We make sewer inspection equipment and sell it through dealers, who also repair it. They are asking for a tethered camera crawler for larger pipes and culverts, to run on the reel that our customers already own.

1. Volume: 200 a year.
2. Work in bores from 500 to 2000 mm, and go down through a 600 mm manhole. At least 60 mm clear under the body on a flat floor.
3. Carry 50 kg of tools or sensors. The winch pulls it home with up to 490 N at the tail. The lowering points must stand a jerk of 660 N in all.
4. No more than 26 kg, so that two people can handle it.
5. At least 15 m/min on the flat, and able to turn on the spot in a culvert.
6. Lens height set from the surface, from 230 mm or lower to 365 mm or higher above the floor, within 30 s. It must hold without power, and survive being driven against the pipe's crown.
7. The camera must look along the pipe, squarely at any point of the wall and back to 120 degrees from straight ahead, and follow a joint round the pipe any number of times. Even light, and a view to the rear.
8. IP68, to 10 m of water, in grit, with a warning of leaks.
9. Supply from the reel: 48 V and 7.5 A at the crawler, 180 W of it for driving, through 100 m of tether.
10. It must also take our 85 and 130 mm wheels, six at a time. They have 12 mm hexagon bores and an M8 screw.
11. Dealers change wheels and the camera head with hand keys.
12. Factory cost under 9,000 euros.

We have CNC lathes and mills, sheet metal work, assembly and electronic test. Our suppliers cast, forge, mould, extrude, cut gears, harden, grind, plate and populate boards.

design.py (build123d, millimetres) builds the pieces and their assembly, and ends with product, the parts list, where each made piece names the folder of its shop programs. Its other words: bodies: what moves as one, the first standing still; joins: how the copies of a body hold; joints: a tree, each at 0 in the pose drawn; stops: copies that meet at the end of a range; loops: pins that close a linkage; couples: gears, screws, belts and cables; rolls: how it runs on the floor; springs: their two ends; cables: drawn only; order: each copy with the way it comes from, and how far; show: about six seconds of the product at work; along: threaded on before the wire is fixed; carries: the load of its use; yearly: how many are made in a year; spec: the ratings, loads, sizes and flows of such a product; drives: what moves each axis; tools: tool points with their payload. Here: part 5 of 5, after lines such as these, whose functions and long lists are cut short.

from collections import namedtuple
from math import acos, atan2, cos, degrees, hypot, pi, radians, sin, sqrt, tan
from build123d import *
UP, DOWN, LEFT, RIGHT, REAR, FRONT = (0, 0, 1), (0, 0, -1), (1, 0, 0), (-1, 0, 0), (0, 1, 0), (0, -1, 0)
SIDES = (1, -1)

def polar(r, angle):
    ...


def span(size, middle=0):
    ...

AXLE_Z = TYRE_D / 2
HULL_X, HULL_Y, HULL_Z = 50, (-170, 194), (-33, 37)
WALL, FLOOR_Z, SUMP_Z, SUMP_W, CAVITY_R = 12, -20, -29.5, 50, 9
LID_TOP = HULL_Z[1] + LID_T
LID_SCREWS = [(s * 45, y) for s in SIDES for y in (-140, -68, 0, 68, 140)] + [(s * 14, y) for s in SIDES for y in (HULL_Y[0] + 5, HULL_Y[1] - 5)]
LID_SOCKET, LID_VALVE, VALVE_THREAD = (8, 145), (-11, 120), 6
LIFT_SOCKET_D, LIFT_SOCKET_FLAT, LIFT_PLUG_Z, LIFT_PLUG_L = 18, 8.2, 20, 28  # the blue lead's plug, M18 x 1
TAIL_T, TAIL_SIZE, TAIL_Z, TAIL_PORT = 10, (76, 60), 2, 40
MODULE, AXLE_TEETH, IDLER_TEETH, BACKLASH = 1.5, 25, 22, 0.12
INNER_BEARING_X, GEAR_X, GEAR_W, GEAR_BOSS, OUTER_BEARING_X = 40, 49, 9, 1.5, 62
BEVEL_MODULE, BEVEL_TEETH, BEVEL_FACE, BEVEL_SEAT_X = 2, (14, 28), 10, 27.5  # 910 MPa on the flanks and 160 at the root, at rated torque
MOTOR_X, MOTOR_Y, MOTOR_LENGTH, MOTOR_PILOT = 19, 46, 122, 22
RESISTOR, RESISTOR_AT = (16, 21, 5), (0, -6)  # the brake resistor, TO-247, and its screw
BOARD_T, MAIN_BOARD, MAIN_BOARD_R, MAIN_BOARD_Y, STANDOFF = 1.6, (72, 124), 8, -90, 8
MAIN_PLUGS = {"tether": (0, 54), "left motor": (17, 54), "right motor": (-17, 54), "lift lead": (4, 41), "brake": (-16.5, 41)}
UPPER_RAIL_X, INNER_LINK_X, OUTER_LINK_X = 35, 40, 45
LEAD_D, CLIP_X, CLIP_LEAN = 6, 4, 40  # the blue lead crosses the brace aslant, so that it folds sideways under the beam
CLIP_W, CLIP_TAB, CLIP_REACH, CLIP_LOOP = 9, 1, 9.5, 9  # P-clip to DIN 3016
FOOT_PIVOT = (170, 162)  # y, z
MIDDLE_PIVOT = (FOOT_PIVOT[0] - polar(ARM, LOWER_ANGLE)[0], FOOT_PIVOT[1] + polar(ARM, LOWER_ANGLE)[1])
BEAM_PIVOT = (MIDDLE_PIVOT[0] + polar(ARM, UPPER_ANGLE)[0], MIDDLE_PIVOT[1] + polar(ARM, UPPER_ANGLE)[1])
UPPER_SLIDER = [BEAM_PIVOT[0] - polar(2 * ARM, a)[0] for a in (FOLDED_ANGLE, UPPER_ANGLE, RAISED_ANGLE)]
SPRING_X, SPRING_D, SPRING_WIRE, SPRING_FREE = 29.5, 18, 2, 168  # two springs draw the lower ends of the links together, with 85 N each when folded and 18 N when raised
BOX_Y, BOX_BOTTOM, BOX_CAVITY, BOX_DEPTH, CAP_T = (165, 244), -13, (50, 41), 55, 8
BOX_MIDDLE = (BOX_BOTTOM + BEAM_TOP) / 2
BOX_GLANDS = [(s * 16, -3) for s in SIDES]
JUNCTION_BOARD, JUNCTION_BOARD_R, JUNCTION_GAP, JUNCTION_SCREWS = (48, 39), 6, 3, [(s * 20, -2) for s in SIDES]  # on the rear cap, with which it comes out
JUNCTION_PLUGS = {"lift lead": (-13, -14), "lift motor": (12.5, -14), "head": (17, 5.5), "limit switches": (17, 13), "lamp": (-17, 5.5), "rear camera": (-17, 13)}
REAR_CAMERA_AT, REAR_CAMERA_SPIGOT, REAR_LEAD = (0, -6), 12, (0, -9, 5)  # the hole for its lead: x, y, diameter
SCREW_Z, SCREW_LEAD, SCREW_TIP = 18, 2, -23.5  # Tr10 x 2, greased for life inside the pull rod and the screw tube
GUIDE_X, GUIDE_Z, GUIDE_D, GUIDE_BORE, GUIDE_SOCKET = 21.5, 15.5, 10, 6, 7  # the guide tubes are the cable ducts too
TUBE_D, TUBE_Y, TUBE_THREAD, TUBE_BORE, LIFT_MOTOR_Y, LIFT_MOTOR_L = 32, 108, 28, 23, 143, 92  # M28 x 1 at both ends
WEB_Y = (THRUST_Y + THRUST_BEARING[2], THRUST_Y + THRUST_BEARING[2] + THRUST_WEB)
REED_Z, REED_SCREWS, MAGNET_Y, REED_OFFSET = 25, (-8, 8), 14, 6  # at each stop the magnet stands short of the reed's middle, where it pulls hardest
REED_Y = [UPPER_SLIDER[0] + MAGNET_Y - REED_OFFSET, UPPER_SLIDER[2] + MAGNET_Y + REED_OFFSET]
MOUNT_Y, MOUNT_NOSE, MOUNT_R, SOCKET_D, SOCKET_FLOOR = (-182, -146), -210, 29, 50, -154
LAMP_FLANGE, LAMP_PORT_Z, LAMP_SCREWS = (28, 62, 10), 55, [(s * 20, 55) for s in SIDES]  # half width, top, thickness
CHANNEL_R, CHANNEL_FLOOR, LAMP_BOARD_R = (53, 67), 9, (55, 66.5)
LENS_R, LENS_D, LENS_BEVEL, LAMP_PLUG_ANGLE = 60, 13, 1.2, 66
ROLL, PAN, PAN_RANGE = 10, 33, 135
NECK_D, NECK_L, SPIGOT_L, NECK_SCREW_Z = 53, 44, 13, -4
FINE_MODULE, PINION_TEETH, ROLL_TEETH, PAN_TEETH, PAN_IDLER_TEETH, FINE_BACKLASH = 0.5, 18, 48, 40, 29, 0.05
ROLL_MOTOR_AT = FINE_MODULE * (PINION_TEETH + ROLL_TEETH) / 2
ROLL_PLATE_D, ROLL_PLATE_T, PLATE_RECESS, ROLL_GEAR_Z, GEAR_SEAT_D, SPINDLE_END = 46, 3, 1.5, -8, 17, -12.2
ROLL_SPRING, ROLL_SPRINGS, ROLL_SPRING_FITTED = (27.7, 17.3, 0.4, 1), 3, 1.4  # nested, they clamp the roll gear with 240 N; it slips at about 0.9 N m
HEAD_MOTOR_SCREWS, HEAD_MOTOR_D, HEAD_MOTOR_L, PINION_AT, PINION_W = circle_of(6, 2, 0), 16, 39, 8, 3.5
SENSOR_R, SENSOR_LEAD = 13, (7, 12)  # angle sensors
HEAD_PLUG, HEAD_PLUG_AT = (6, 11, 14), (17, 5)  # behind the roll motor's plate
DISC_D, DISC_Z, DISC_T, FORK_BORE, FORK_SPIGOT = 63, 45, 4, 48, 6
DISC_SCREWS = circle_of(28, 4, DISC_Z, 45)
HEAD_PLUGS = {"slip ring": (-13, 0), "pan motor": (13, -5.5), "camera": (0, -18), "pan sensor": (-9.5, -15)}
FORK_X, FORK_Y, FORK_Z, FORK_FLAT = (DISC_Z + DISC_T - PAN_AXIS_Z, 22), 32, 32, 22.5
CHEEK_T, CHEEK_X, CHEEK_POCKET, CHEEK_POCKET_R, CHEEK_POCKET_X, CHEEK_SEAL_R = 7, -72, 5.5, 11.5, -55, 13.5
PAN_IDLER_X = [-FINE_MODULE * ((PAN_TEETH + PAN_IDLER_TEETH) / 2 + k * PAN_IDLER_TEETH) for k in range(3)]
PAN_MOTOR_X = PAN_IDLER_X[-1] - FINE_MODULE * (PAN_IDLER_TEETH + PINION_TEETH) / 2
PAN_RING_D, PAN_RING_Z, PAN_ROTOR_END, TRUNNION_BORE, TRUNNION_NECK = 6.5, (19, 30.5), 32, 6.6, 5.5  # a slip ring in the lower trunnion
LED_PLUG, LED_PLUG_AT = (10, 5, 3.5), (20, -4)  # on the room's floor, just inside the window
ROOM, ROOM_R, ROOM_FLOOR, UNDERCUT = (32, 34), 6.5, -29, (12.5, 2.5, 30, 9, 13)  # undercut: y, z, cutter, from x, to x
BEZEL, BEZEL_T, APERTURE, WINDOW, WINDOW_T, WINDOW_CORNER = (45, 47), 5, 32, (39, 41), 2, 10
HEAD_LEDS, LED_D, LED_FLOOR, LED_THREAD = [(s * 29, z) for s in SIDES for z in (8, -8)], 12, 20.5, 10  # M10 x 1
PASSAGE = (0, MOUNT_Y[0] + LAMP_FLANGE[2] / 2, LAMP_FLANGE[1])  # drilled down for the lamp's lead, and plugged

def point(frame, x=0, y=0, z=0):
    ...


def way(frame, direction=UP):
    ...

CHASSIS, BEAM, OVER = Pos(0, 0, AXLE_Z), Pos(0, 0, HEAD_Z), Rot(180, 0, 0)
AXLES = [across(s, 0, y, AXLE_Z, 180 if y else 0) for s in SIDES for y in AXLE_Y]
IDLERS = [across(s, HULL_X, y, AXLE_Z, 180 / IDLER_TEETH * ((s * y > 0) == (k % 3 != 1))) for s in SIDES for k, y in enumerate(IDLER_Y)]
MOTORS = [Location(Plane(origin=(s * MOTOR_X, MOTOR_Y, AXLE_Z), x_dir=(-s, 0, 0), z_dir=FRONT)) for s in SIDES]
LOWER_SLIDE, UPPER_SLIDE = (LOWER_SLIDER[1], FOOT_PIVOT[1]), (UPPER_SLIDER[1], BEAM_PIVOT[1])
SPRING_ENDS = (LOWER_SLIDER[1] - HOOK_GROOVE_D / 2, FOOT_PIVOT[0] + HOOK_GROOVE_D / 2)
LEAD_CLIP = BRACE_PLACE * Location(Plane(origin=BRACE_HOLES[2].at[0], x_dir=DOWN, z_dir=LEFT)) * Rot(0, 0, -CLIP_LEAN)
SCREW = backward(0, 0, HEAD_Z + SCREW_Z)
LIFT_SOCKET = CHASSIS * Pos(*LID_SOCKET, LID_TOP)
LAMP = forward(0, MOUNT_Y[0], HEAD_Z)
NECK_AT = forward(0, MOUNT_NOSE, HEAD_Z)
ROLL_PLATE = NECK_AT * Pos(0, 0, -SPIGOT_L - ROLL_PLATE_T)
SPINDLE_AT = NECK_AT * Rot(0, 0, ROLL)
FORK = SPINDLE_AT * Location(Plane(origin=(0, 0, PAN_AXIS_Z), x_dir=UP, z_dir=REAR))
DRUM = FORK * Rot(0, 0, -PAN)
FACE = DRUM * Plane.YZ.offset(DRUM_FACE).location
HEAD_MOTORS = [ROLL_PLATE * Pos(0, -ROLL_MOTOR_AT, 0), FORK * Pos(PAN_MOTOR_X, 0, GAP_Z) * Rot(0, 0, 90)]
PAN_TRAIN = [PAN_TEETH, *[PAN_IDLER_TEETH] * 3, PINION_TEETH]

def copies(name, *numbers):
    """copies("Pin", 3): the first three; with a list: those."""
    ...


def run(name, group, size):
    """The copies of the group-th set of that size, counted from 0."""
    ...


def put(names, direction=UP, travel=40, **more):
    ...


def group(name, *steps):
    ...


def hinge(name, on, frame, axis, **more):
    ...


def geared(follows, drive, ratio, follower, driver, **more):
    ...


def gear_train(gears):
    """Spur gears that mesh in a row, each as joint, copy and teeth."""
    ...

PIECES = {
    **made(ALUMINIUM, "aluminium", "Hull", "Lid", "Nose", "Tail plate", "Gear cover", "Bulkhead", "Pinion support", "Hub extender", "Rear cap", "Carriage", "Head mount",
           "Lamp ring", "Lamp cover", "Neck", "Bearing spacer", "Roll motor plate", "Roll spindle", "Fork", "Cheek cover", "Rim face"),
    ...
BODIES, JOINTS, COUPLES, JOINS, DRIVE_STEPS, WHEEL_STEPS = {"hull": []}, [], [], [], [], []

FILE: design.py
# Each side: motor, bevel pair, middle axle, and three idlers to each end axle.
for n, (s, side, out) in enumerate(zip(SIDES, ("left", "right"), (LEFT, RIGHT))):
    back = (-s, 0, 0)
    names = [f"{side} drive", f"{side} middle axle", f"{side} rear wheel"]
    shafts = [f"End axle-{2 * n + 1}", f"Middle axle-{n + 1}", f"End axle-{2 * n + 2}"]
    numbers = range(3 * n + 1, 3 * n + 4)
    DRIVE_STEPS.append({"put": [f"Bevel wheel-{n + 1}"], "path": [[-3 * s, 0, 0], [0, 0, 70]]})
    for name, shaft, k in zip(names, shafts, numbers):
        BODIES[name] = [shaft, f"Axle gear-{k}", f"V-ring-{k}", *copies("Axle bearing inner ring", [k, k + 6])]
        JOINTS.append(hinge(name, "hull", AXLES[k - 1] * Pos(0, 0, GEAR_X), LEFT))
        JOINS += [[c, shaft, "press"] for c in (*copies("Axle bearing inner ring", [k, k + 6]), f"V-ring-{k}")]
        JOINS += [[c, f"Seal carrier-{k}", "press"] for c in copies("Axle seal", [k, k + 6])]
        DRIVE_STEPS += [  # the bearings are pressed on by their inner rings; the outer rings slide into hull and carrier
            group(f"axle {k}", shaft, put(f"Axle gear-{k}", back), put([f"Axle bearing inner ring-{k}", f"Axle bearing outer ring-{k}"], back, 30),
                  put([f"Axle bearing inner ring-{k + 6}", f"Axle bearing outer ring-{k + 6}"], out, 70)),
            put(f"@axle {k}", out)]
    BODIES[names[1]] += [f"Bevel wheel-{n + 1}", f"Bevel circlip-{n + 1}"]
    BODIES[f"{side} motor"] = [f"Drive motor shaft-{n + 1}", f"Bevel pinion-{n + 1}", f"Pinion set screw-{n + 1}"]
    JOINTS.append(hinge(f"{side} motor", "hull", MOTORS[n], REAR))
    for end in (0, 1):
        train = [(names[1], f"Axle gear-{3 * n + 2}", AXLE_TEETH)]
        for k in range(6 * n + 3 * end + 1, 6 * n + 3 * end + 4):
            train.append((f"idler {k}", f"Idler-{k}", IDLER_TEETH))
            BODIES[f"idler {k}"] = [f"Idler-{k}", f"Idler bearing-{k}"]
            JOINTS.append(hinge(f"idler {k}", "hull", IDLERS[k - 1] * Pos(0, 0, 5), LEFT))
            JOINS += [[f"Idler pin-{k}", "Hull-1", "press"], [f"Idler bearing-{k}", f"Idler-{k}", "press"]]
            DRIVE_STEPS += [put(f"Idler pin-{k}", out, 20), group(f"idler {k}", f"Idler-{k}", put(f"Idler bearing-{k}", out, 15)), put(f"@idler {k}", out, 20)]
        train.append((names[2 * end], f"Axle gear-{3 * n + 2 * end + 1}", AXLE_TEETH))
        COUPLES += gear_train(train if end else train[::-1])
        k = 2 * n + end + 1
        BODIES[names[2 * end]] += [f"{c}-{k}" for c in ("Hub extender", "Thrust ring", "Rim barrel", "Rim face", "Tyre", "Tyre valve", "Wheel washer", "Wheel screw")]
        BODIES[names[2 * end]] += run("Hub screw", k - 1, 5) + run("Rim screw", k - 1, 5)
        JOINS.append([f"Thrust ring-{k}", f"Hub extender-{k}", "press"])
        JOINS += [[f"Tyre-{k}", f"Rim barrel-{k}", "press"], [f"Tyre valve-{k}", f"Tyre-{k}", "glue"]]  # air presses the beads on; the valve is vulcanised to the tube
        WHEEL_STEPS += [
            group(f"wheel {k}", f"Rim barrel-{k}", put([f"Tyre-{k}", f"Tyre valve-{k}"], out, 70), put(f"Rim face-{k}", out), put(run("Rim screw", k - 1, 5), out),
                  put(f"Hub extender-{k}", back), put(run("Hub screw", k - 1, 5), back), put(f"Thrust ring-{k}", back, 15)),
            put(f"@wheel {k}", out, 60), put(f"Wheel washer-{k}", out), put(f"Wheel screw-{k}", out, 55)]
    COUPLES.append(geared(f"{side} motor", names[1], -s * BEVEL_TEETH[1] / BEVEL_TEETH[0], f"Bevel pinion-{n + 1}", f"Bevel wheel-{n + 1}"))
    DRIVE_STEPS += [
        {"put": [f"Bevel circlip-{n + 1}"], "path": [[-6 * s, 0, 0], [0, 0, 50]]},
        group(f"gear cover {n + 1}", f"Gear cover-{n + 1}", put(f"Gear cover seal-{n + 1}", back, 10)),
        put(f"@gear cover {n + 1}", out, 85), put(run("Gear cover screw", n, 10), out), put(copies("Carrier seal", numbers), out, 75)]
    for k in numbers:
        DRIVE_STEPS += [
            group(f"carrier {k}", f"Seal carrier-{k}", put(f"Axle seal-{k + 6}", back, 30), put(f"Axle seal-{k}", back, 20)),
            put(f"@carrier {k}", out, 75), put(run("Carrier screw", k - 1, 4), out), put(f"V-ring-{k}", out, 45)]

INNER_LINKS = ["Left inner link-1", "Right inner link-1"]
BODIES |= {
    "inner links": [*INNER_LINKS, "Brace-1", "Lead clip-1", "Lead clip screw-1", *copies("Brace screw", 2), *copies("Pivot bush", 4), *copies("Pivot pin", 2), *copies("E-clip", [7, 8])],
    "outer links": [*copies("Outer link", 2), "Slide shaft-1", *copies("Pivot bush", range(5, 9)), *copies("Slide bush", 2), *copies("E-clip", [3, 4])],
    "beam": ["Junction box-1", "Junction board-1", *copies("Junction board spacer", 2), *copies("Junction board screw", 2), "Rear cap-1", "Rear cap seal-1", *copies("Rear cap screw", 4),
             "Rear camera-1", "Rear camera seal-1", *copies("Rear camera screw", 3), "Cable gland-1", "Twin gland-1", *copies("Upper rail", 2), "Screw tube-1",
             "Screw tube seal-1", "Rod seal-1", "Rod bush-1", "Rod scraper-1",
             *copies("Upper rail screw", 8), "Canopy-1", *copies("Canopy screw", 4), "Motor tube-1", "Lift motor-1", *copies("Lift motor screw", 3), "Thrust housing-1",
             *copies("Thrust bearing outer ring", 2), "Lead screw bush-1", *copies("Guide tube", 2), *copies("Limit switch", 2), *copies("Limit switch screw", 4),
             *copies("Beam pivot screw", 2), *copies("Beam pivot washer", 2), *copies("Spacer", [3, 4]), "Head mount-1", "Fill valve-2", "Passage plug-1",
             "Lamp ring-1", "Lamp port seal-1", *copies("Lamp screw", 2), "Lamp board-1", *copies("Lamp board screw", 3), *copies("Lamp lens", 6),
             "Inner lamp seal-1", "Outer lamp seal-1", "Lamp window-1", "Lamp cover-1",
             *copies("Lamp cover screw", 18), "Neck-1", "Neck key-1", "Neck seal-1", *copies("Neck screw", 2), *copies("Roll bearing outer ring", 2), "Bearing spacer-1", "Roll bearing circlip-1",
             "Roll seal-1", "Roll motor plate-1", *copies("Roll plate screw", 3), "Head motor-1", *copies("Roll motor screw", 2), "Slip ring-1", *copies("Slip ring screw", 2), "Angle sensor-1",
             "Lead sleeve-1", "Head plug-1", "Pinion bush-1", *copies("Tube seal", 2), *copies("Guide seal", 4)],
    "lift": ["Carriage-1", "Carriage shaft-1", "Carriage set screw-1", "Limit magnet-1", *copies("Guide bush", 4), "Pull rod-1", "Rod pin-1", "Lead nut-1",
             *copies("Slide bush", [3, 4]), *copies("E-clip", [5, 6])],
    "lift screw": ["Lead screw-1", *copies("Thrust bearing inner ring", 2), "Thrust nut-1", "Drive pin-1", "Clutch cup-1", "Clutch spring-2", "Clutch circlip-2", "Coupling-1",
                   "Lift motor shaft-1"],
    "roll motor": ["Head motor shaft-1", "Pinion-1"],
    "head roll": ["Roll spindle-1", "Wear sleeve-1", *copies("Roll bearing inner ring", 2), "Roll gear-1", "Roll gear circlip-1", "Ring magnet-1",
                  "Clutch collar-1", *copies("Roll clutch spring", ROLL_SPRINGS), "Tab washer-1", "Slip ring rotor-1", "Pan slip ring rotor-1", "Pinion bush-2", "Fork seal-1",
                  *copies("Fork screw", 4), "Head board-1", *copies("Head board screw", 2), "Fork-1", *copies("Cheek cover", 2), *copies("Cheek seal", 2), *copies("Cheek screw", 12),
                  "Pan stop pin-1", *copies("Pan idler pin", 2), *copies("Pan bearing outer ring", 2), "Head motor-2", *copies("Pan motor screw", 2), "Angle sensor-2",
                  "Rotor sleeve-1", *copies("Trunnion seal", 2), *copies("Trunnion seal washer", 2)],
    "head pan": ["Camera drum-1", "Drive trunnion-1", "Trunnion screw-1", "Pan gear-1", "Clutch spring-1", "Clutch circlip-1", "Cable trunnion-1",
                 *copies("Pan bearing inner ring", 2), "Ring magnet-2",
                 "Zoom camera-1", *copies("Zoom camera screw", 2), *copies("Head LED", 4), "Window seal-1", "Window-1", "Bezel-1", *copies("Bezel screw", 4),
                 "Tang seal-1", "Trunnion thread seal-1", "Pan slip ring-1", "LED plug-1"],
    **{f"pan idler {k}": [f"Pan idler-{k}"] for k in (1, 2, 3)},
    "pan motor": ["Head motor shaft-2", "Pinion-2"]}

PAN_AXIS, AHEAD = way(FORK), way(FACE)
LIFT_RANGE = [UPPER_SLIDER[k] - UPPER_SLIDER[1] for k in (0, 2)]  # of the carriage; the beam goes 109 down and 91 up

JOINTS += [
    hinge("inner links", "hull", Pos(0, *FOOT_PIVOT), RIGHT),
    hinge("outer links", "inner links", Pos(0, *MIDDLE_PIVOT), LEFT),
    hinge("beam", "outer links", Pos(0, *BEAM_PIVOT), RIGHT),
    {"name": "lift", "type": "slide", "on": "beam", "moves": "lift", "at": [0, *UPPER_SLIDE], "axis": list(REAR), "range": LIFT_RANGE},
    hinge("lift screw", "beam", SCREW * Pos(0, 0, sum(WEB_Y) / 2), REAR),
    hinge("head roll", "beam", NECK_AT * Pos(0, 0, 16), FRONT),
    hinge("roll motor", "beam", HEAD_MOTORS[0], FRONT),
    hinge("head pan", "head roll", FORK, PAN_AXIS, range=[PAN - PAN_RANGE, PAN + PAN_RANGE]),
    *[hinge(f"pan idler {k + 1}", "head roll", FORK * Pos(x, 0, FORK_Z + 2), PAN_AXIS) for k, x in enumerate(PAN_IDLER_X)],
    hinge("pan motor", "head roll", HEAD_MOTORS[1], PAN_AXIS)]
PAN_GEARS = list(zip(("head pan", "pan idler 1", "pan idler 2", "pan idler 3", "pan motor"), ("Pan gear-1", *copies("Pan idler", 3), "Pinion-2"), PAN_TRAIN))
COUPLES += [
    geared("lift screw", "lift", -360 / SCREW_LEAD, "Lead screw-1", "Lead nut-1", unit=True),
    geared("roll motor", "head roll", -ROLL_TEETH / PINION_TEETH, "Pinion-1", "Roll gear-1"),
    *gear_train(PAN_GEARS)]
# Every screw, nut and fine thread is set with medium threadlocker, but the lamp board's screws, which stand beside acrylic lenses, get a drop of neutral silicone.
# The pan stop pin and the wear sleeve are sealed with retaining compound.
# Bevel and spur gears, needle and thrust bearings and the lead screw are packed with grease; the three slip clutches stay dry.
JOINS += [[a, b, how] for how, pairs in {
    "press": [*[(c, link) for k, link in enumerate(INNER_LINKS + copies("Outer link", 2)) for c in run("Pivot bush", k, 2)], *[(c, "Pinion support-1") for c in copies("Support bush", 2)],
              *[(c, "Carriage-1") for c in (*copies("Guide bush", 4), "Rod pin-1")], ("Lead screw bush-1", "Thrust housing-1"), ("Rod bush-1", "Screw tube-1"), ("Rod scraper-1", "Screw tube-1"),
              *[(c, "Neck-1") for c in (*copies("Roll bearing outer ring", 2), "Roll seal-1", "Neck key-1")],
              *[(c, "Roll spindle-1") for c in (*copies("Roll bearing inner ring", 2), "Wear sleeve-1", "Rotor sleeve-1")], ("Rotor sleeve-1", "Slip ring rotor-1"),
              *[(c, "Fork-1") for c in ("Pan stop pin-1", *copies("Pan idler pin", 2), "Pinion bush-2")], ("Pinion bush-1", "Roll motor plate-1"), ("Drive pin-1", "Lead screw-1"),
              ("Pan bearing inner ring-1", "Drive trunnion-1"), ("Pan bearing inner ring-2", "Cable trunnion-1"), ("Lead sleeve-1", "Roll motor plate-1")],
    "glue": [("Limit magnet-1", "Carriage-1"), ("Head plug-1", "Roll motor plate-1"), *[(c, "Lamp board-1") for c in copies("Lamp lens", 6)],
             ("Angle sensor-1", "Roll motor plate-1"), ("Angle sensor-2", "Fork-1"), ("Ring magnet-1", "Roll spindle-1"), ("Ring magnet-2", "Cable trunnion-1"),
             ("Pinion-1", "Head motor shaft-1"), ("Pinion-2", "Head motor shaft-2"), ("Coupling-1", "Lift motor shaft-1"),
             ("Pan slip ring-1", "Cable trunnion-1"), ("LED plug-1", "Camera drum-1")]}.items() for a, b in pairs]

PAN_DOWN, OUTS = [-v for v in PAN_AXIS], list(zip((1, 2), (LEFT, RIGHT), (RIGHT, LEFT)))
ORDER = [
    {"put": ["Hull-1"]}, *DRIVE_STEPS,
    group("pinion support", "Pinion support-1", put(copies("Support bush", 2), REAR, 12)),
    group("drive motors", "Bulkhead-1", *[step for k, out, _ in OUTS for step in (
        put([f"Drive motor-{k}", f"Drive motor shaft-{k}"], REAR), put(run("Drive motor screw", k - 1, 4), FRONT), put(f"Bevel pinion-{k}", FRONT),
        put(f"Pinion set screw-{k}", out, 10))], put("@pinion support", FRONT, 15)),
    {"put": ["@drive motors"], "path": [[0, 10, 0], [0, 0, 65]]}, put(copies("Bulkhead screw", 2) + copies("Support screw", 2), UP, 70),
    put("Brake resistor-1", UP, 60), put("Brake resistor screw-1", UP, 70),
    put(copies("Standoff", 4), UP, 70), put("Main board-1", UP, 60), put(copies("Main board screw", 4), UP, 60),
    group("tail", "Tail plate-1", put("Tether socket seal-1", REAR, 10), put("Tether socket-1", REAR), put(copies("Tether socket screw", 4), REAR), put("Tail seal-1", FRONT, 10)),
    put("@tail", REAR), put(copies("Tail screw", 2), REAR), put("Tow eye-1", REAR), put(copies("Tow eye screw", 2), REAR),
    group("lid", "Lid-1", put("Lift socket seal-1", DOWN, 10), put("Lift socket-1", DOWN, 25), put(["Lift socket nut-1", "Fill valve-1"], UP, 15)),
    put("Lid seal-1"), put("@lid"), put(copies("Lid screw", len(LID_SCREWS))),
    put("Nose-1", FRONT), put(copies("Nose screw", 2), FRONT),

    group("lift clutch", "Coupling-1", *[put(c, FRONT, 15) for c in ("Clutch cup-1", "Clutch spring-2", "Clutch circlip-2")]),
    group("lead screw", "Thrust housing-1", put("Lead screw bush-1", REAR, 20),
          *[put([f"Thrust bearing inner ring-{k}", f"Thrust bearing outer ring-{k}"], out, 20) for k, out in ((1, FRONT), (2, REAR))],
          put("Lead screw-1", FRONT, 45), put("Thrust nut-1", REAR, 20), put("Drive pin-1", LEFT, 25), put("Tube seal-1", REAR, 20)),
    group("pull rod", "Pull rod-1", put("Lead nut-1", REAR, 20)),
    group("screw tube", "Screw tube-1", put("Rod seal-1", FRONT, 25), put("Rod bush-1", FRONT, 20), put("Rod scraper-1", FRONT, 10), put("Screw tube seal-1", REAR, 15)),
    *[group(f"guide {k}", f"Guide tube-{k}", put(f"Guide seal-{2 * k}", REAR, 10)) for k in (1, 2)],
    group("lift drive", "Motor tube-1", put("Tube seal-2", REAR, 15), put(["Lift motor-1", "Lift motor shaft-1"], REAR, 60), put(copies("Lift motor screw", 3), FRONT, 45),
          put("@lift clutch", FRONT), put("@lead screw", FRONT), put("@pull rod", FRONT, 55), put("@screw tube", FRONT, 215)),
    group("carriage", "Carriage-1", put(copies("Guide bush", 2), FRONT, 15), put(copies("Guide bush", [3, 4]), REAR, 15),
          put("Limit magnet-1", LEFT, 10), put("Carriage shaft-1", LEFT, 85), put("Carriage set screw-1", DOWN, 10)),
    group("left upper rail", "Upper rail-1", put(copies("Limit switch", 2), RIGHT, 10), put(copies("Limit switch screw", 4), RIGHT, 10)),
    group("rear cap", "Rear cap-1", put(["Fill valve-2", "Rear camera seal-1"], REAR, 10), put("Rear camera-1", REAR, 20), put(copies("Rear camera screw", 3), REAR, 20),
          put(copies("Junction board spacer", 2), FRONT, 10), put("Junction board-1", FRONT, 10), put(copies("Junction board screw", 2), FRONT, 15)),
    *[group(f"inner link {k}", INNER_LINKS[k - 1], put(run("Pivot bush", k - 1, 2), out, 10)) for k, out, _ in OUTS],
    *[group(f"outer link {k}", f"Outer link-{k}", put(run("Pivot bush", k + 1, 2), back, 10)) for k, _, back in OUTS],
    group("lift", "Junction box-1", put(["Cable gland-1", "Twin gland-1"], FRONT, 15), put("@lift drive", FRONT, 75), put("@guide 1", FRONT, 20), put("@guide 2", FRONT, 20),
          put("@carriage", FRONT, 95), put("Rod pin-1", UP, 30), put(copies("Guide seal", [1, 3]), FRONT, 10),
          put("Head mount-1", FRONT, 20), put("Passage plug-1", UP, 10),
          put("@left upper rail", LEFT, 25), put("Upper rail-2", RIGHT, 25),
          *[step for k, out, _ in OUTS for step in (put(run("Upper rail screw", k - 1, 4), out, 15), put(f"Slide bush-{k + 2}", out, 15))],
          put("@inner link 2", RIGHT, 15), put(["Brace-1", "Foot shaft-1"], LEFT, 25), put("Brace screw-2", RIGHT, 15), put("@inner link 1", LEFT, 25), put("Brace screw-1", LEFT, 15),
          put(copies("E-clip", [5, 6]), UP, 12),
          put("@outer link 2", RIGHT, 15), put("Slide shaft-1", LEFT, 15), put("@outer link 1", LEFT, 15),
          *[step for k, out, _ in OUTS for step in (
              put(f"Pivot pin-{k}", out, 15), put(f"E-clip-{k + 6}", UP, 20), put(f"Spacer-{k + 2}", UP, 45), put(f"Beam pivot washer-{k}", out, 10), put(f"Beam pivot screw-{k}", out, 30),
              put([f"Spacer-{k}", f"Slide bush-{k}"], out, 15), put(f"Lower rail-{k}", out, 15), put(copies("E-clip", [k, k + 2]), UP, 15))]),
    put("@lift", UP, 40), {"put": ["Lift plug-1"], "path": [[0, 0, 10], [0, -30, 0]]},
    put(copies("Lift spring", 2), UP, 15), *[put(c, way(LEAD_CLIP), 12) for c in ("Lead clip-1", "Lead clip screw-1")],
    *[step for k, out, _ in OUTS for step in (put(run("Lower rail screw", k - 1, 4), out, 25), put(f"Lowering eye-{k}", out, 75), put(run("Lowering eye screw", k - 1, 2), out))],
    put("Canopy-1"), put(copies("Canopy screw", 4)),
    group("lamp", "Lamp ring-1", put("Lamp board-1", FRONT, 15), put(copies("Lamp board screw", 3), FRONT, 15), put(copies("Lamp lens", 6), FRONT, 15),
          put(["Inner lamp seal-1", "Outer lamp seal-1"], FRONT, 10), put("Lamp window-1", FRONT, 10), put("Lamp cover-1", FRONT, 10), put(copies("Lamp cover screw", 18), FRONT, 15)),
    put("Lamp port seal-1", FRONT, 10), put("@lamp", FRONT), put(copies("Lamp screw", 2), REAR, 20),

    group("camera", "Camera drum-1", put("Tang seal-1", PAN_AXIS, 10), put(copies("Head LED", 4), AHEAD, 15), put("LED plug-1", AHEAD, 15)),
    group("drive trunnion", "Drive trunnion-1", put(["Pan bearing inner ring-1", "Pan bearing outer ring-1"], PAN_DOWN, 15),
          *[put(c, PAN_AXIS, 10) for c in ("Pan gear-1", "Clutch spring-1", "Clutch circlip-1")]),
    group("cable trunnion", "Cable trunnion-1", put(["Pan bearing inner ring-2", "Pan bearing outer ring-2"], PAN_AXIS, 20), put("Trunnion thread seal-1", PAN_AXIS, 10),
          put(["Pan slip ring-1", "Pan slip ring rotor-1"], PAN_DOWN, 20)),
    *[group(f"cheek {k}", f"Cheek cover-{k}", put(f"Cheek seal-{k}", under, 10)) for k, under in ((1, PAN_DOWN), (2, PAN_AXIS))],
    group("neck", "Neck-1", put(["Roll bearing inner ring-1", "Roll bearing outer ring-1"], FRONT, 50), put("Bearing spacer-1", FRONT, 45),
          put(["Roll bearing inner ring-2", "Roll bearing outer ring-2"], FRONT, 25), put("Roll bearing circlip-1", FRONT, 15), put("Roll seal-1", FRONT, 15),
          put("Neck key-1", UP, 10), put("Neck seal-1", REAR, 10)),
    group("roll drive", "Roll motor plate-1", put("Pinion bush-1", FRONT, 10), put(["Head motor-1", "Head motor shaft-1"], REAR, 20), put(copies("Roll motor screw", 2), FRONT, 15), put("Pinion-1", FRONT, 10),
          put(["Slip ring-1", "Slip ring rotor-1"], REAR, 45), put(copies("Slip ring screw", 2), REAR, 45), put(["Angle sensor-1", "Lead sleeve-1"], FRONT, 10),
          put("Rotor sleeve-1", FRONT, 10), put("Head plug-1", REAR, 20)),
    # The lower trunnion brings the slip ring's leads into the empty drum, and they are drawn out at its front. The LEDs are plugged there;
    # the camera is plugged outside, and slides in over its loop of lead.
    group("fork", "Fork-1", put("Pinion bush-2", PAN_AXIS, 10), put(["Head motor-2", "Head motor shaft-2"], PAN_DOWN, 75), put(copies("Pan motor screw", 2), PAN_AXIS, 15), put("Pinion-2", PAN_AXIS, 10),
          *[put(f"{c}-{k}", out, 10) for k, out in ((1, PAN_AXIS), (2, PAN_DOWN)) for c in ("Trunnion seal", "Trunnion seal washer")],
          put("@camera", FRONT, 70), put("@drive trunnion", PAN_AXIS, 20), put("Trunnion screw-1", PAN_AXIS, 25), put("@cable trunnion", PAN_DOWN, 20),
          put("Zoom camera-1", AHEAD, 60), put(copies("Zoom camera screw", 2), way(DRUM, REAR), 35),
          put("Window seal-1", AHEAD, 10), put("Window-1", AHEAD, 10), put("Bezel-1", AHEAD, 10), put(copies("Bezel screw", 4), AHEAD, 15),
          put(["Ring magnet-2", "Angle sensor-2"], PAN_DOWN, 10), put(["Pan stop pin-1", *copies("Pan idler pin", 2)], PAN_AXIS, 15),
          *[put(c, PAN_AXIS, 10) for c in copies("Pan idler", 3)],
          *[step for k, out in ((1, PAN_AXIS), (2, PAN_DOWN)) for step in (put(f"@cheek {k}", out, 15), put(run("Cheek screw", k - 1, 6), out, 15))]),
    # The slip ring's plugs come through spindle and board while these lie open; the fork's leads are plugged next, with the fork 45 mm off, and it goes on last.
    group("head", "Roll spindle-1", put("Wear sleeve-1", REAR, 60), put("@neck", REAR, 60),
          *[put(c, REAR, 20) for c in ("Clutch collar-1", *copies("Roll clutch spring", ROLL_SPRINGS)[::-1], "Roll gear-1", "Tab washer-1")],
          put("Roll gear circlip-1", REAR, 10), put("Ring magnet-1", REAR, 10), put("@roll drive", REAR, 30), put(copies("Roll plate screw", 3), REAR, 50),
          put("Fork seal-1", FRONT, 10), put("Head board-1", FRONT, 10), put(copies("Head board screw", 2), FRONT, 10), put("@fork", FRONT, 45),
          *[{"put": [f"Fork screw-{k}"], "path": [[0, 12, 0], way(SPINDLE_AT, (x, y, 0))]} for k, (x, y, _) in enumerate(DISC_SCREWS, 1)]),
    put("@head", FRONT, 60), put("Neck screw-1", LEFT, 12), put("Neck screw-2", RIGHT, 12),
    # All the beam's leads are there now: they are plugged into the board on the rear cap, 45 mm behind the box, and their loops go in ahead of it.
    put("Rear cap seal-1", REAR, 10), put("@rear cap", REAR, 45), put(copies("Rear cap screw", 4), REAR, 20),
    *WHEEL_STEPS]


def lead(d, *stations, finish="black rubber"):
    """A cable through stations: body, frame, and points of that frame, each with the way it runs there."""
    return {"d": d, "finish": finish, "through": [[body, point(frame, *p), way(frame, Vector(v).normalized())] for body, frame, *points in stations for p, v in points]}


def to_plug(name, x, z):
    """From over the bulkhead, at x and height z, down into a plug of the main board."""
    u, v, top = MAIN_PLUGS[name][0], MAIN_BOARD_Y + MAIN_PLUGS[name][1], FLOOR_Z + STANDOFF + BOARD_T
    return [((x, MOTOR_Y, z), FRONT), ((u, v + 22, z), FRONT), ((u, v, z - 22), DOWN), ((u, v, top), DOWN)]


def at_socket(name):
    """Forward out of a socket of the junction board."""
    u, v = JUNCTION_PLUGS[name]
    return (u, JUNCTION_Y, BOX_MIDDLE + v), FRONT


def service_loop(start, end, r, towards):
    """One turn of a lead that runs rearward; it begins at start, swings out towards that way, and ends at end."""
    step = (Vector(end) - Vector(start)) / 4
    return [(tuple(Vector(start) + k * step + Vector(REAR) * v + Vector(towards) * (r - u)), tuple(Vector(REAR) * u + Vector(towards) * v + step * 2 / pi))
            for k in range(5) for u, v in [polar(r, 90 * k)]]


def in_duct(s, name):
    """From the junction board round a loop, and forward through a guide tube."""
    loop = service_loop((s * (GUIDE_X + 1), LOOP_Y, GUIDE_Z), (s * (GUIDE_X - 2), LOOP_Y, GUIDE_Z), 8.5, DOWN)
    return [at_socket(name), *reverse(loop), *[((s * GUIDE_X, y, GUIDE_Z), FRONT) for y in (BOX_FLOOR + 2, BOX_Y[0], SOCKET_FLOOR - 2)]]


def reverse(points):
    return [(p, [-c for c in v]) for p, v in points[::-1]]


def in_fork(y, top):
    """A loop in the fork's bore, beside the pan motor."""
    return [((PAN_MOTOR_X - 5.5, y, top - 5.5), UP), ((PAN_MOTOR_X, y, top), LEFT), ((PAN_MOTOR_X + 5.5, y, top - 5.5), DOWN)]


def to_fork_arm(plug, side, y):
    """From a plug of the head board round a loop at that side, and past the pan motor's end into the lower cheek."""
    u, v = HEAD_PLUGS[plug]
    return [((HEAD_BOARD_X, u, v), LEFT), ((PAN_MOTOR_X - 6, side, -7), (0, -0.3, 1)), *in_fork(side, 12), ((PAN_MOTOR_X + 5.5, side + 1, -10), (0, 0.3, -1)),
            ((PAN_MOTOR_X + 2, y - 2, -23), (-0.2, 0.5, -1)), ((PAN_MOTOR_X + 2, y, -FORK_Z + 3), (0.2, 0, -1)), ((PAN_MOTOR_X + 10, y, -FORK_Z - 3), LEFT)]


MOTOR_TAIL, BOX_FLOOR, JUNCTION_Y = MOTOR_Y + MOTOR_LENGTH, BOX_Y[1] - BOX_DEPTH, BOX_Y[1] - 2 - JUNCTION_GAP - BOARD_T
GLAND_TOP, LEAD_Z, REED_X, LAMP_LEAD_Z = 19, BOX_GLANDS[0][1], UPPER_RAIL_X - 2, CHANNEL_FLOOR + BOARD_T + 1.2
SLIP_RING_Y, HEAD_BOARD_X = MOUNT_NOSE + SPIGOT_L + ROLL_PLATE_T + 1.5, FORK_X[0] + FORK_SPIGOT + BOARD_T
BRAKE_PLUG = (MAIN_PLUGS["brake"][0], MAIN_BOARD_Y + MAIN_PLUGS["brake"][1], FLOOR_Z + STANDOFF + BOARD_T)
LOOP_Y, FLOOR_LEAD_Z, LEAD_TOP = BOX_FLOOR + 18, 2.5 - ROOM[1] / 2, FORK_Z + CHEEK_POCKET - 0.9
LED_TAIL = (LED_PLUG_AT[0] - LED_PLUG[0] / 2, LED_PLUG_AT[1], FLOOR_LEAD_Z)
# The leads in the junction box and in the fork have loops, which let the rear cap and the fork stand 45 mm off while they are plugged.
CABLES = [
    lead(5, ("hull", CHASSIS, ((0, HULL_Y[1] + TAIL_T - 14, TAIL_Z), FRONT), ((0, 120, 27), FRONT), *to_plug("tether", 0, 27))),
    *[lead(4, ("hull", CHASSIS, ((s * MOTOR_X, MOTOR_TAIL - 5, 14.4), UP), ((s * 25, MOTOR_TAIL - 22, 28), FRONT), *to_plug(name, s * 24, 28)))
      for s, name in zip(SIDES, ("left motor", "right motor"))],
    lead(2, ("hull", CHASSIS, ((*LID_SOCKET, LID_TOP - 14), DOWN), ((LID_SOCKET[0], LID_SOCKET[1] - 9, 24), FRONT), *to_plug("lift lead", 9, 30))),  # a ribbon of 16 cores
    lead(2, ("hull", CHASSIS, ((0, RESISTOR_AT[1] + 6 - RESISTOR[1], FLOOR_Z + 3), FRONT), ((-3, -26.5, -9), (-0.3, -0.1, 1)), ((-8.5, -36, 10), FRONT),
             ((*BRAKE_PLUG[:2], 0), DOWN), (BRAKE_PLUG, DOWN))),
    # The blue lead is 320 long from plug to gland and clipped half way; it bends to a radius of 19 at the least, folded or raised. In the box its jacket is stripped.
    lead(LEAD_D, ("hull", LIFT_SOCKET, ((0, -LIFT_PLUG_L, LIFT_PLUG_Z), FRONT)), ("inner links", Pos(), ((21, 44, 187), (0.1, -0.8, 0.6)), ((17, 21, 222), (-0.3, -0.2, 0.9))),
         ("inner links", LEAD_CLIP, *[((CLIP_REACH, y, CLIP_LOOP / 2), REAR) for y in span(CLIP_W)]),
         ("beam", BEAM, ((-30, 71, -7), (0.1, 0.9, 0.4)), *[((BOX_GLANDS[1][0], y, LEAD_Z), REAR) for y in (BOX_Y[0] - GLAND_TOP, BOX_Y[0] + 6)]), finish="#1448a0 plastic"),
    lead(4.5, ("beam", BEAM, ((BOX_GLANDS[1][0], BOX_Y[0] + 6, LEAD_Z), REAR), *service_loop((BOX_GLANDS[1][0], LOOP_Y, LEAD_Z - 0.5), (BOX_GLANDS[1][0], LOOP_Y, LEAD_Z + 4.5), 14, LEFT),
               *reverse([at_socket("lift lead")]))),
    lead(1.5, ("beam", BEAM, at_socket("lift motor"), ((10, LOOP_Y, 4), FRONT), ((4.5, LOOP_Y - 6, 4.5), RIGHT), ((-1, LOOP_Y, 4.5), REAR), ((2, JUNCTION_Y - 13, 3.5), REAR),
               ((2, LIFT_MOTOR_Y + LIFT_MOTOR_L - 4, SCREW_Z - 8.5), UP))),
    lead(1.5, ("beam", BEAM, ((0, BOX_Y[1] + CAP_T - 9, BOX_MIDDLE + REAR_LEAD[1]), FRONT), ((0, JUNCTION_Y - 8, BOX_MIDDLE + REAR_LEAD[1]), FRONT), ((-9, JUNCTION_Y - 20, 6), (-1, 0, 0.3)),
               ((-15, JUNCTION_Y - 24, 16), UP), *reverse([at_socket("rear camera")]))),
    *[lead(2, ("beam", BEAM, ((REED_X, y + 11.5, REED_Z - 2), REAR), ((REED_X, y + 40, z), REAR), ((REED_X, 60, z), REAR), ((16, 135, LEAD_Z + e), REAR), ((16, BOX_FLOOR, LEAD_Z + e), REAR)))
      for y, z, e in zip(REED_Y, (REED_Z - 9, REED_Z - 6), (-1.1, 1.1))],
    lead(2, ("beam", BEAM, ((16, BOX_FLOOR, LEAD_Z), REAR), *service_loop((16, LOOP_Y + 3, 13), (13.5, LOOP_Y + 3, 13), 8, UP), *reverse([at_socket("limit switches")]))),  # their four cores
    lead(2.5, ("beam", BEAM, *in_duct(1, "head"), ((0, -162, 12), RIGHT), ((-12, -169, 7), FRONT), ((0, -174, 9), LEFT)),  # its slack lets the head come out, to be unplugged
         ("beam", ROLL_PLATE, ((*HEAD_PLUG_AT, -HEAD_PLUG[2]), UP))),
    lead(1.5, ("beam", ROLL_PLATE, ((HEAD_PLUG_AT[0] - HEAD_PLUG[0] / 2, HEAD_PLUG_AT[1], -8), RIGHT), ((2, 0, -1.5), UP))),
    lead(1.2, ("beam", BEAM, *in_duct(-1, "lamp"), ((-12, -168, 15), (1, -0.8, 0)), ((0, PASSAGE[1], 22), UP), ((0, PASSAGE[1], LAMP_PORT_Z - 4.5), UP),
               ((0, PASSAGE[1] - 4.5, LAMP_PORT_Z), FRONT)),
         ("beam", LAMP, ((0, LAMP_PORT_Z - 1, CHANNEL_FLOOR - 2), UP), ((4.5, LAMP_PORT_Z - 1.2, LAMP_LEAD_Z), LEFT), ((*polar(LAMP_PORT_Z - 0.8, LAMP_PLUG_ANGLE + 8), LAMP_LEAD_Z), LEFT),
          ((*polar(LENS_R - 2, LAMP_PLUG_ANGLE), LAMP_LEAD_Z), (*polar(1, LAMP_PLUG_ANGLE), 0)))),
    lead(1.5, ("beam", BEAM, ((-3, SLIP_RING_Y, 0), REAR), ((-3, -172, 0), REAR), ((-3, -160, -ROLL_MOTOR_AT + 7), DOWN))),
    lead(1, ("beam", ROLL_PLATE, ((0, 3, -1.5), DOWN), ((SENSOR_LEAD[0] / 2, 7.5, -8), (0.6, 0.8, 0)), ((*SENSOR_LEAD, -1), UP),
             ((SENSOR_LEAD[0] - 0.7, SENSOR_LEAD[1], ROLL_PLATE_T), (-0.4, 0, 1)),
             ((3.5, SENSOR_LEAD[1], ROLL_PLATE_T + 2.4), (-1, 0, 0.2)))),
    lead(1.8, ("head roll", SPINDLE_AT, ((0, 0, 28 - SPIGOT_L - ROLL_PLATE_T), UP)),
         ("head roll", FORK, ((HEAD_BOARD_X - 1, 0, 0), LEFT), ((HEAD_BOARD_X + 5.3, -6.3, 0), FRONT), ((HEAD_BOARD_X, *HEAD_PLUGS["slip ring"]), RIGHT))),
    lead(1.5, ("head roll", FORK, ((HEAD_BOARD_X, *HEAD_PLUGS["pan motor"]), LEFT), ((PAN_MOTOR_X - 5.5, 13.5, 1), UP), *in_fork(14, 17), ((PAN_MOTOR_X + 5.5, 15, -4), DOWN),
               ((PAN_MOTOR_X, HEAD_MOTOR_D / 2 - 1.5, -12), (-0.5, -1, 0)))),
    lead(1, ("head roll", FORK, *to_fork_arm("pan sensor", -16, -4), ((-SENSOR_R - 2, -4, -FORK_Z - 2), LEFT))),
    # Bonded to the lower arm, this lead holds the rotor of the pan slip ring
    lead(1.5, ("head roll", FORK, *to_fork_arm("camera", -12, 2), ((-22, 2, -FORK_Z - 3), LEFT), ((-12, 0.5, -LEAD_TOP), LEFT), ((-4.6, 0, -LEAD_TOP), LEFT), ((0, 0, -PAN_ROTOR_END), UP))),
    # The loop under the camera lets its socket come 40 mm out of the drum
    lead(1.5, ("head pan", DRUM, ((0, 0, -PAN_RING_Z[0]), UP), ((-4.5, -1, FLOOR_LEAD_Z), (-1, -0.4, 0)), ((-18, -4, FLOOR_LEAD_Z), RIGHT), ((-24, 2, FLOOR_LEAD_Z), REAR),
               ((-18, 8, FLOOR_LEAD_Z), LEFT), ((2, 7, FLOOR_LEAD_Z - 1), LEFT), ((8, 7, -12), (1, 0, 1.5)))),
    lead(1, ("head pan", DRUM, ((1.5, -0.5, -PAN_RING_Z[0]), UP), ((6, -2, FLOOR_LEAD_Z - 1), (1, -0.4, 0)), ((*LED_TAIL[:2], FLOOR_LEAD_Z - 1), LEFT))),
    *[lead(1, ("head pan", DRUM, (LED_TAIL, RIGHT), ((11.3, LED_PLUG_AT[1] + y / 7, FLOOR_LEAD_Z), (0, y, 0)), ((11, y / 2, -14), (0, y / 29, 0.1)), ((10.3, y * 0.85, z - 3), (0, y / 50, 1)),
               ((LED_FLOOR - 5, y * 0.9, z), LEFT)))
      for y, z in HEAD_LEDS]]

product = {
    "name": "Pipe inspection crawler",
    "yearly": 200,
    "pieces": PIECES,
    "bodies": BODIES,
    "joins": JOINS,
    "joints": JOINTS,
    "loops": [{"between": ["inner links", "lift"], "at": [0, *UPPER_SLIDE], "axis": list(LEFT)},
              {"between": ["hull", "outer links"], "type": "slot", "at": [0, *LOWER_SLIDE], "axis": list(LEFT), "along": list(REAR)}],
    "stops": [{"joint": "lift", "at": LIFT_RANGE[0], "between": ["Slide bush-1", "Lower rail-1"]}, {"joint": "lift", "at": LIFT_RANGE[1], "between": ["Slide bush-3", "Upper rail-1"]}],
    "couples": COUPLES,
    "springs": [{"copy": f"Lift spring-{k}", "from": ["outer links", [s * SPRING_X, SPRING_ENDS[0], FOOT_PIVOT[1]]], "to": ["hull", [s * SPRING_X, SPRING_ENDS[1], FOOT_PIVOT[1]]]}
                for k, s in enumerate(SIDES, 1)],
    "drives": [
        *[{"joint": f"{side} drive", "by": [f"Drive motor-{k}", f"Drive motor shaft-{k}"], "rated": 16, "peak": 22, "speed": 164, "brake": False} for k, side in ((1, "left"), (2, "right"))],
        # Folded, the springs leave 310 N of weight and friction to the screw, 490 N with wet and dirty pivots and guides; it locks itself.
        {"joint": "lift", "by": ["Lift motor-1", "Lift motor shaft-1"], "rated": 750, "peak": 820, "speed": 5, "brake": False},
        {"joint": "head roll", "by": ["Head motor-1", "Head motor shaft-1"], "rated": 0.72, "peak": 0.9, "speed": 40, "brake": False},
        {"joint": "head pan", "by": ["Head motor-2", "Head motor shaft-2"], "rated": 0.53, "peak": 0.8, "speed": 48, "brake": False}],
    "tools": [{"on": "Window-1", "at": point(FACE, z=WINDOW_T), "payload_kg": 0}, {"on": "Lid-1", "at": [0, 0, AXLE_Z + LID_TOP], "payload_kg": 50}],
    "rolls": {"along": list(FRONT), "wheels": [[f"{side} {end}", f"Tyre-{2 * n + k}"] for n, side in enumerate(("left", "right")) for k, end in ((1, "drive"), (2, "rear wheel"))]},
    "carries": [{"on": ["Lid-1"], "newtons": 490}],
    # Supply: 48 V, 7.5 A from the reel, whose latching stop button cuts the tether; it enters by two pins each way of the tether socket and a 10 A time-lag fuse on the main board.
    # With all motors at their peak and all lamps on the crawler takes 6.7 A. The parts on the 48 V rail bear 76 V or more, the suppressor holds it below that, and above 56 V a chopper
    # sends what the motors give back (a stop, or the winch pulling it home) into the brake resistor on the hull's floor.
    # Rails: 48 V for the three bridges; 12 V, 3 A from the main board's converter, with a resettable fuse in the lift lead (2.6 A) and one in the head's branch (1.5 A);
    # 3.3 V for logic, encoders and sensors from a converter on the main board (0.2 A) and a regulator on the head board (0.05 A).
    # Control: RS-485 on a pair of the tether, into an isolated transceiver behind resettable fuses and a suppressor; the head has a bus of its own, with a suppressor at the plug at each end.
    # Drive motors (1.9 A, 2.6 A peak) and their encoders: a MOSFET bridge with half-bridge drivers, shunt and amplifier each on the main board, by the two 4 mm leads;
    # shorted windings brake them.
    # Lift motor (0.45 A when its clutch slips, 1 A peak) and its encoder: the third bridge, by the lid's socket, the blue lead and the junction board; the limit switches and the rear camera use the same way.
    # The carriage's magnet closes a limit switch about 8 mm before each stop and holds it closed there; the encoder counts on from it. Their leads are bonded along the left rail.
    # Leads that pass a gland or a guide tube are threaded with their crimped contacts bare, which then click into their keyed housings.
    # Lamp ring (12 V, 0.5 A): two strings of LEDs with their resistors, fed and dimmed by the main board through the right guide tube.
    # Head board: 12 V, RS-485 and video through the left guide tube, the head plug and the slip ring. Its twin bridge runs the pan motor and, back through the slip ring,
    # the roll motor (0.2 A each, chopped at 0.3 A); their encoders and angle sensors come to it the same ways. Zoom camera and head LEDs: by the slip ring in the lower trunnion.
    # Each camera's video has a return of its own to the main board, which sends the chosen signal up the tether on a balanced pair, coupled by capacitors.
    # Main and head board each watch the gas pressure of their housing.
    "cables": CABLES,
    "order": ORDER,
    "show": [
        {"move": {"roll": 300, "lift": LIFT_RANGE[0], "head pan": PAN, "head roll": -ROLL}, "seconds": 1.5},
        {"light": True, "seconds": 0.3},
        {"move": {"lift": LIFT_RANGE[1]}, "seconds": 1.5},
        {"move": {"head pan": PAN - 90}, "seconds": 0.8},
        {"move": {"head roll": 360 - ROLL}, "seconds": 2, "steady": True},
        {"move": {"roll": 0, "lift": 0, "head pan": 0, "head roll": 360}, "seconds": 1.5}],
    "spec": {"grams": 21000,
             "volts": 48, "watts": 180, "ip": 68,
             "loads": [{"on": "Tow eye-1", "newtons": 490, "way": list(REAR)},  # the winch, pulling it home with the rated 50 kg
                       *[{"on": eye, "newtons": 330, "way": list(pull)} for eye in copies("Lowering eye", 2) for pull in (UP, FRONT)]]},  # level, and hanging end first
}
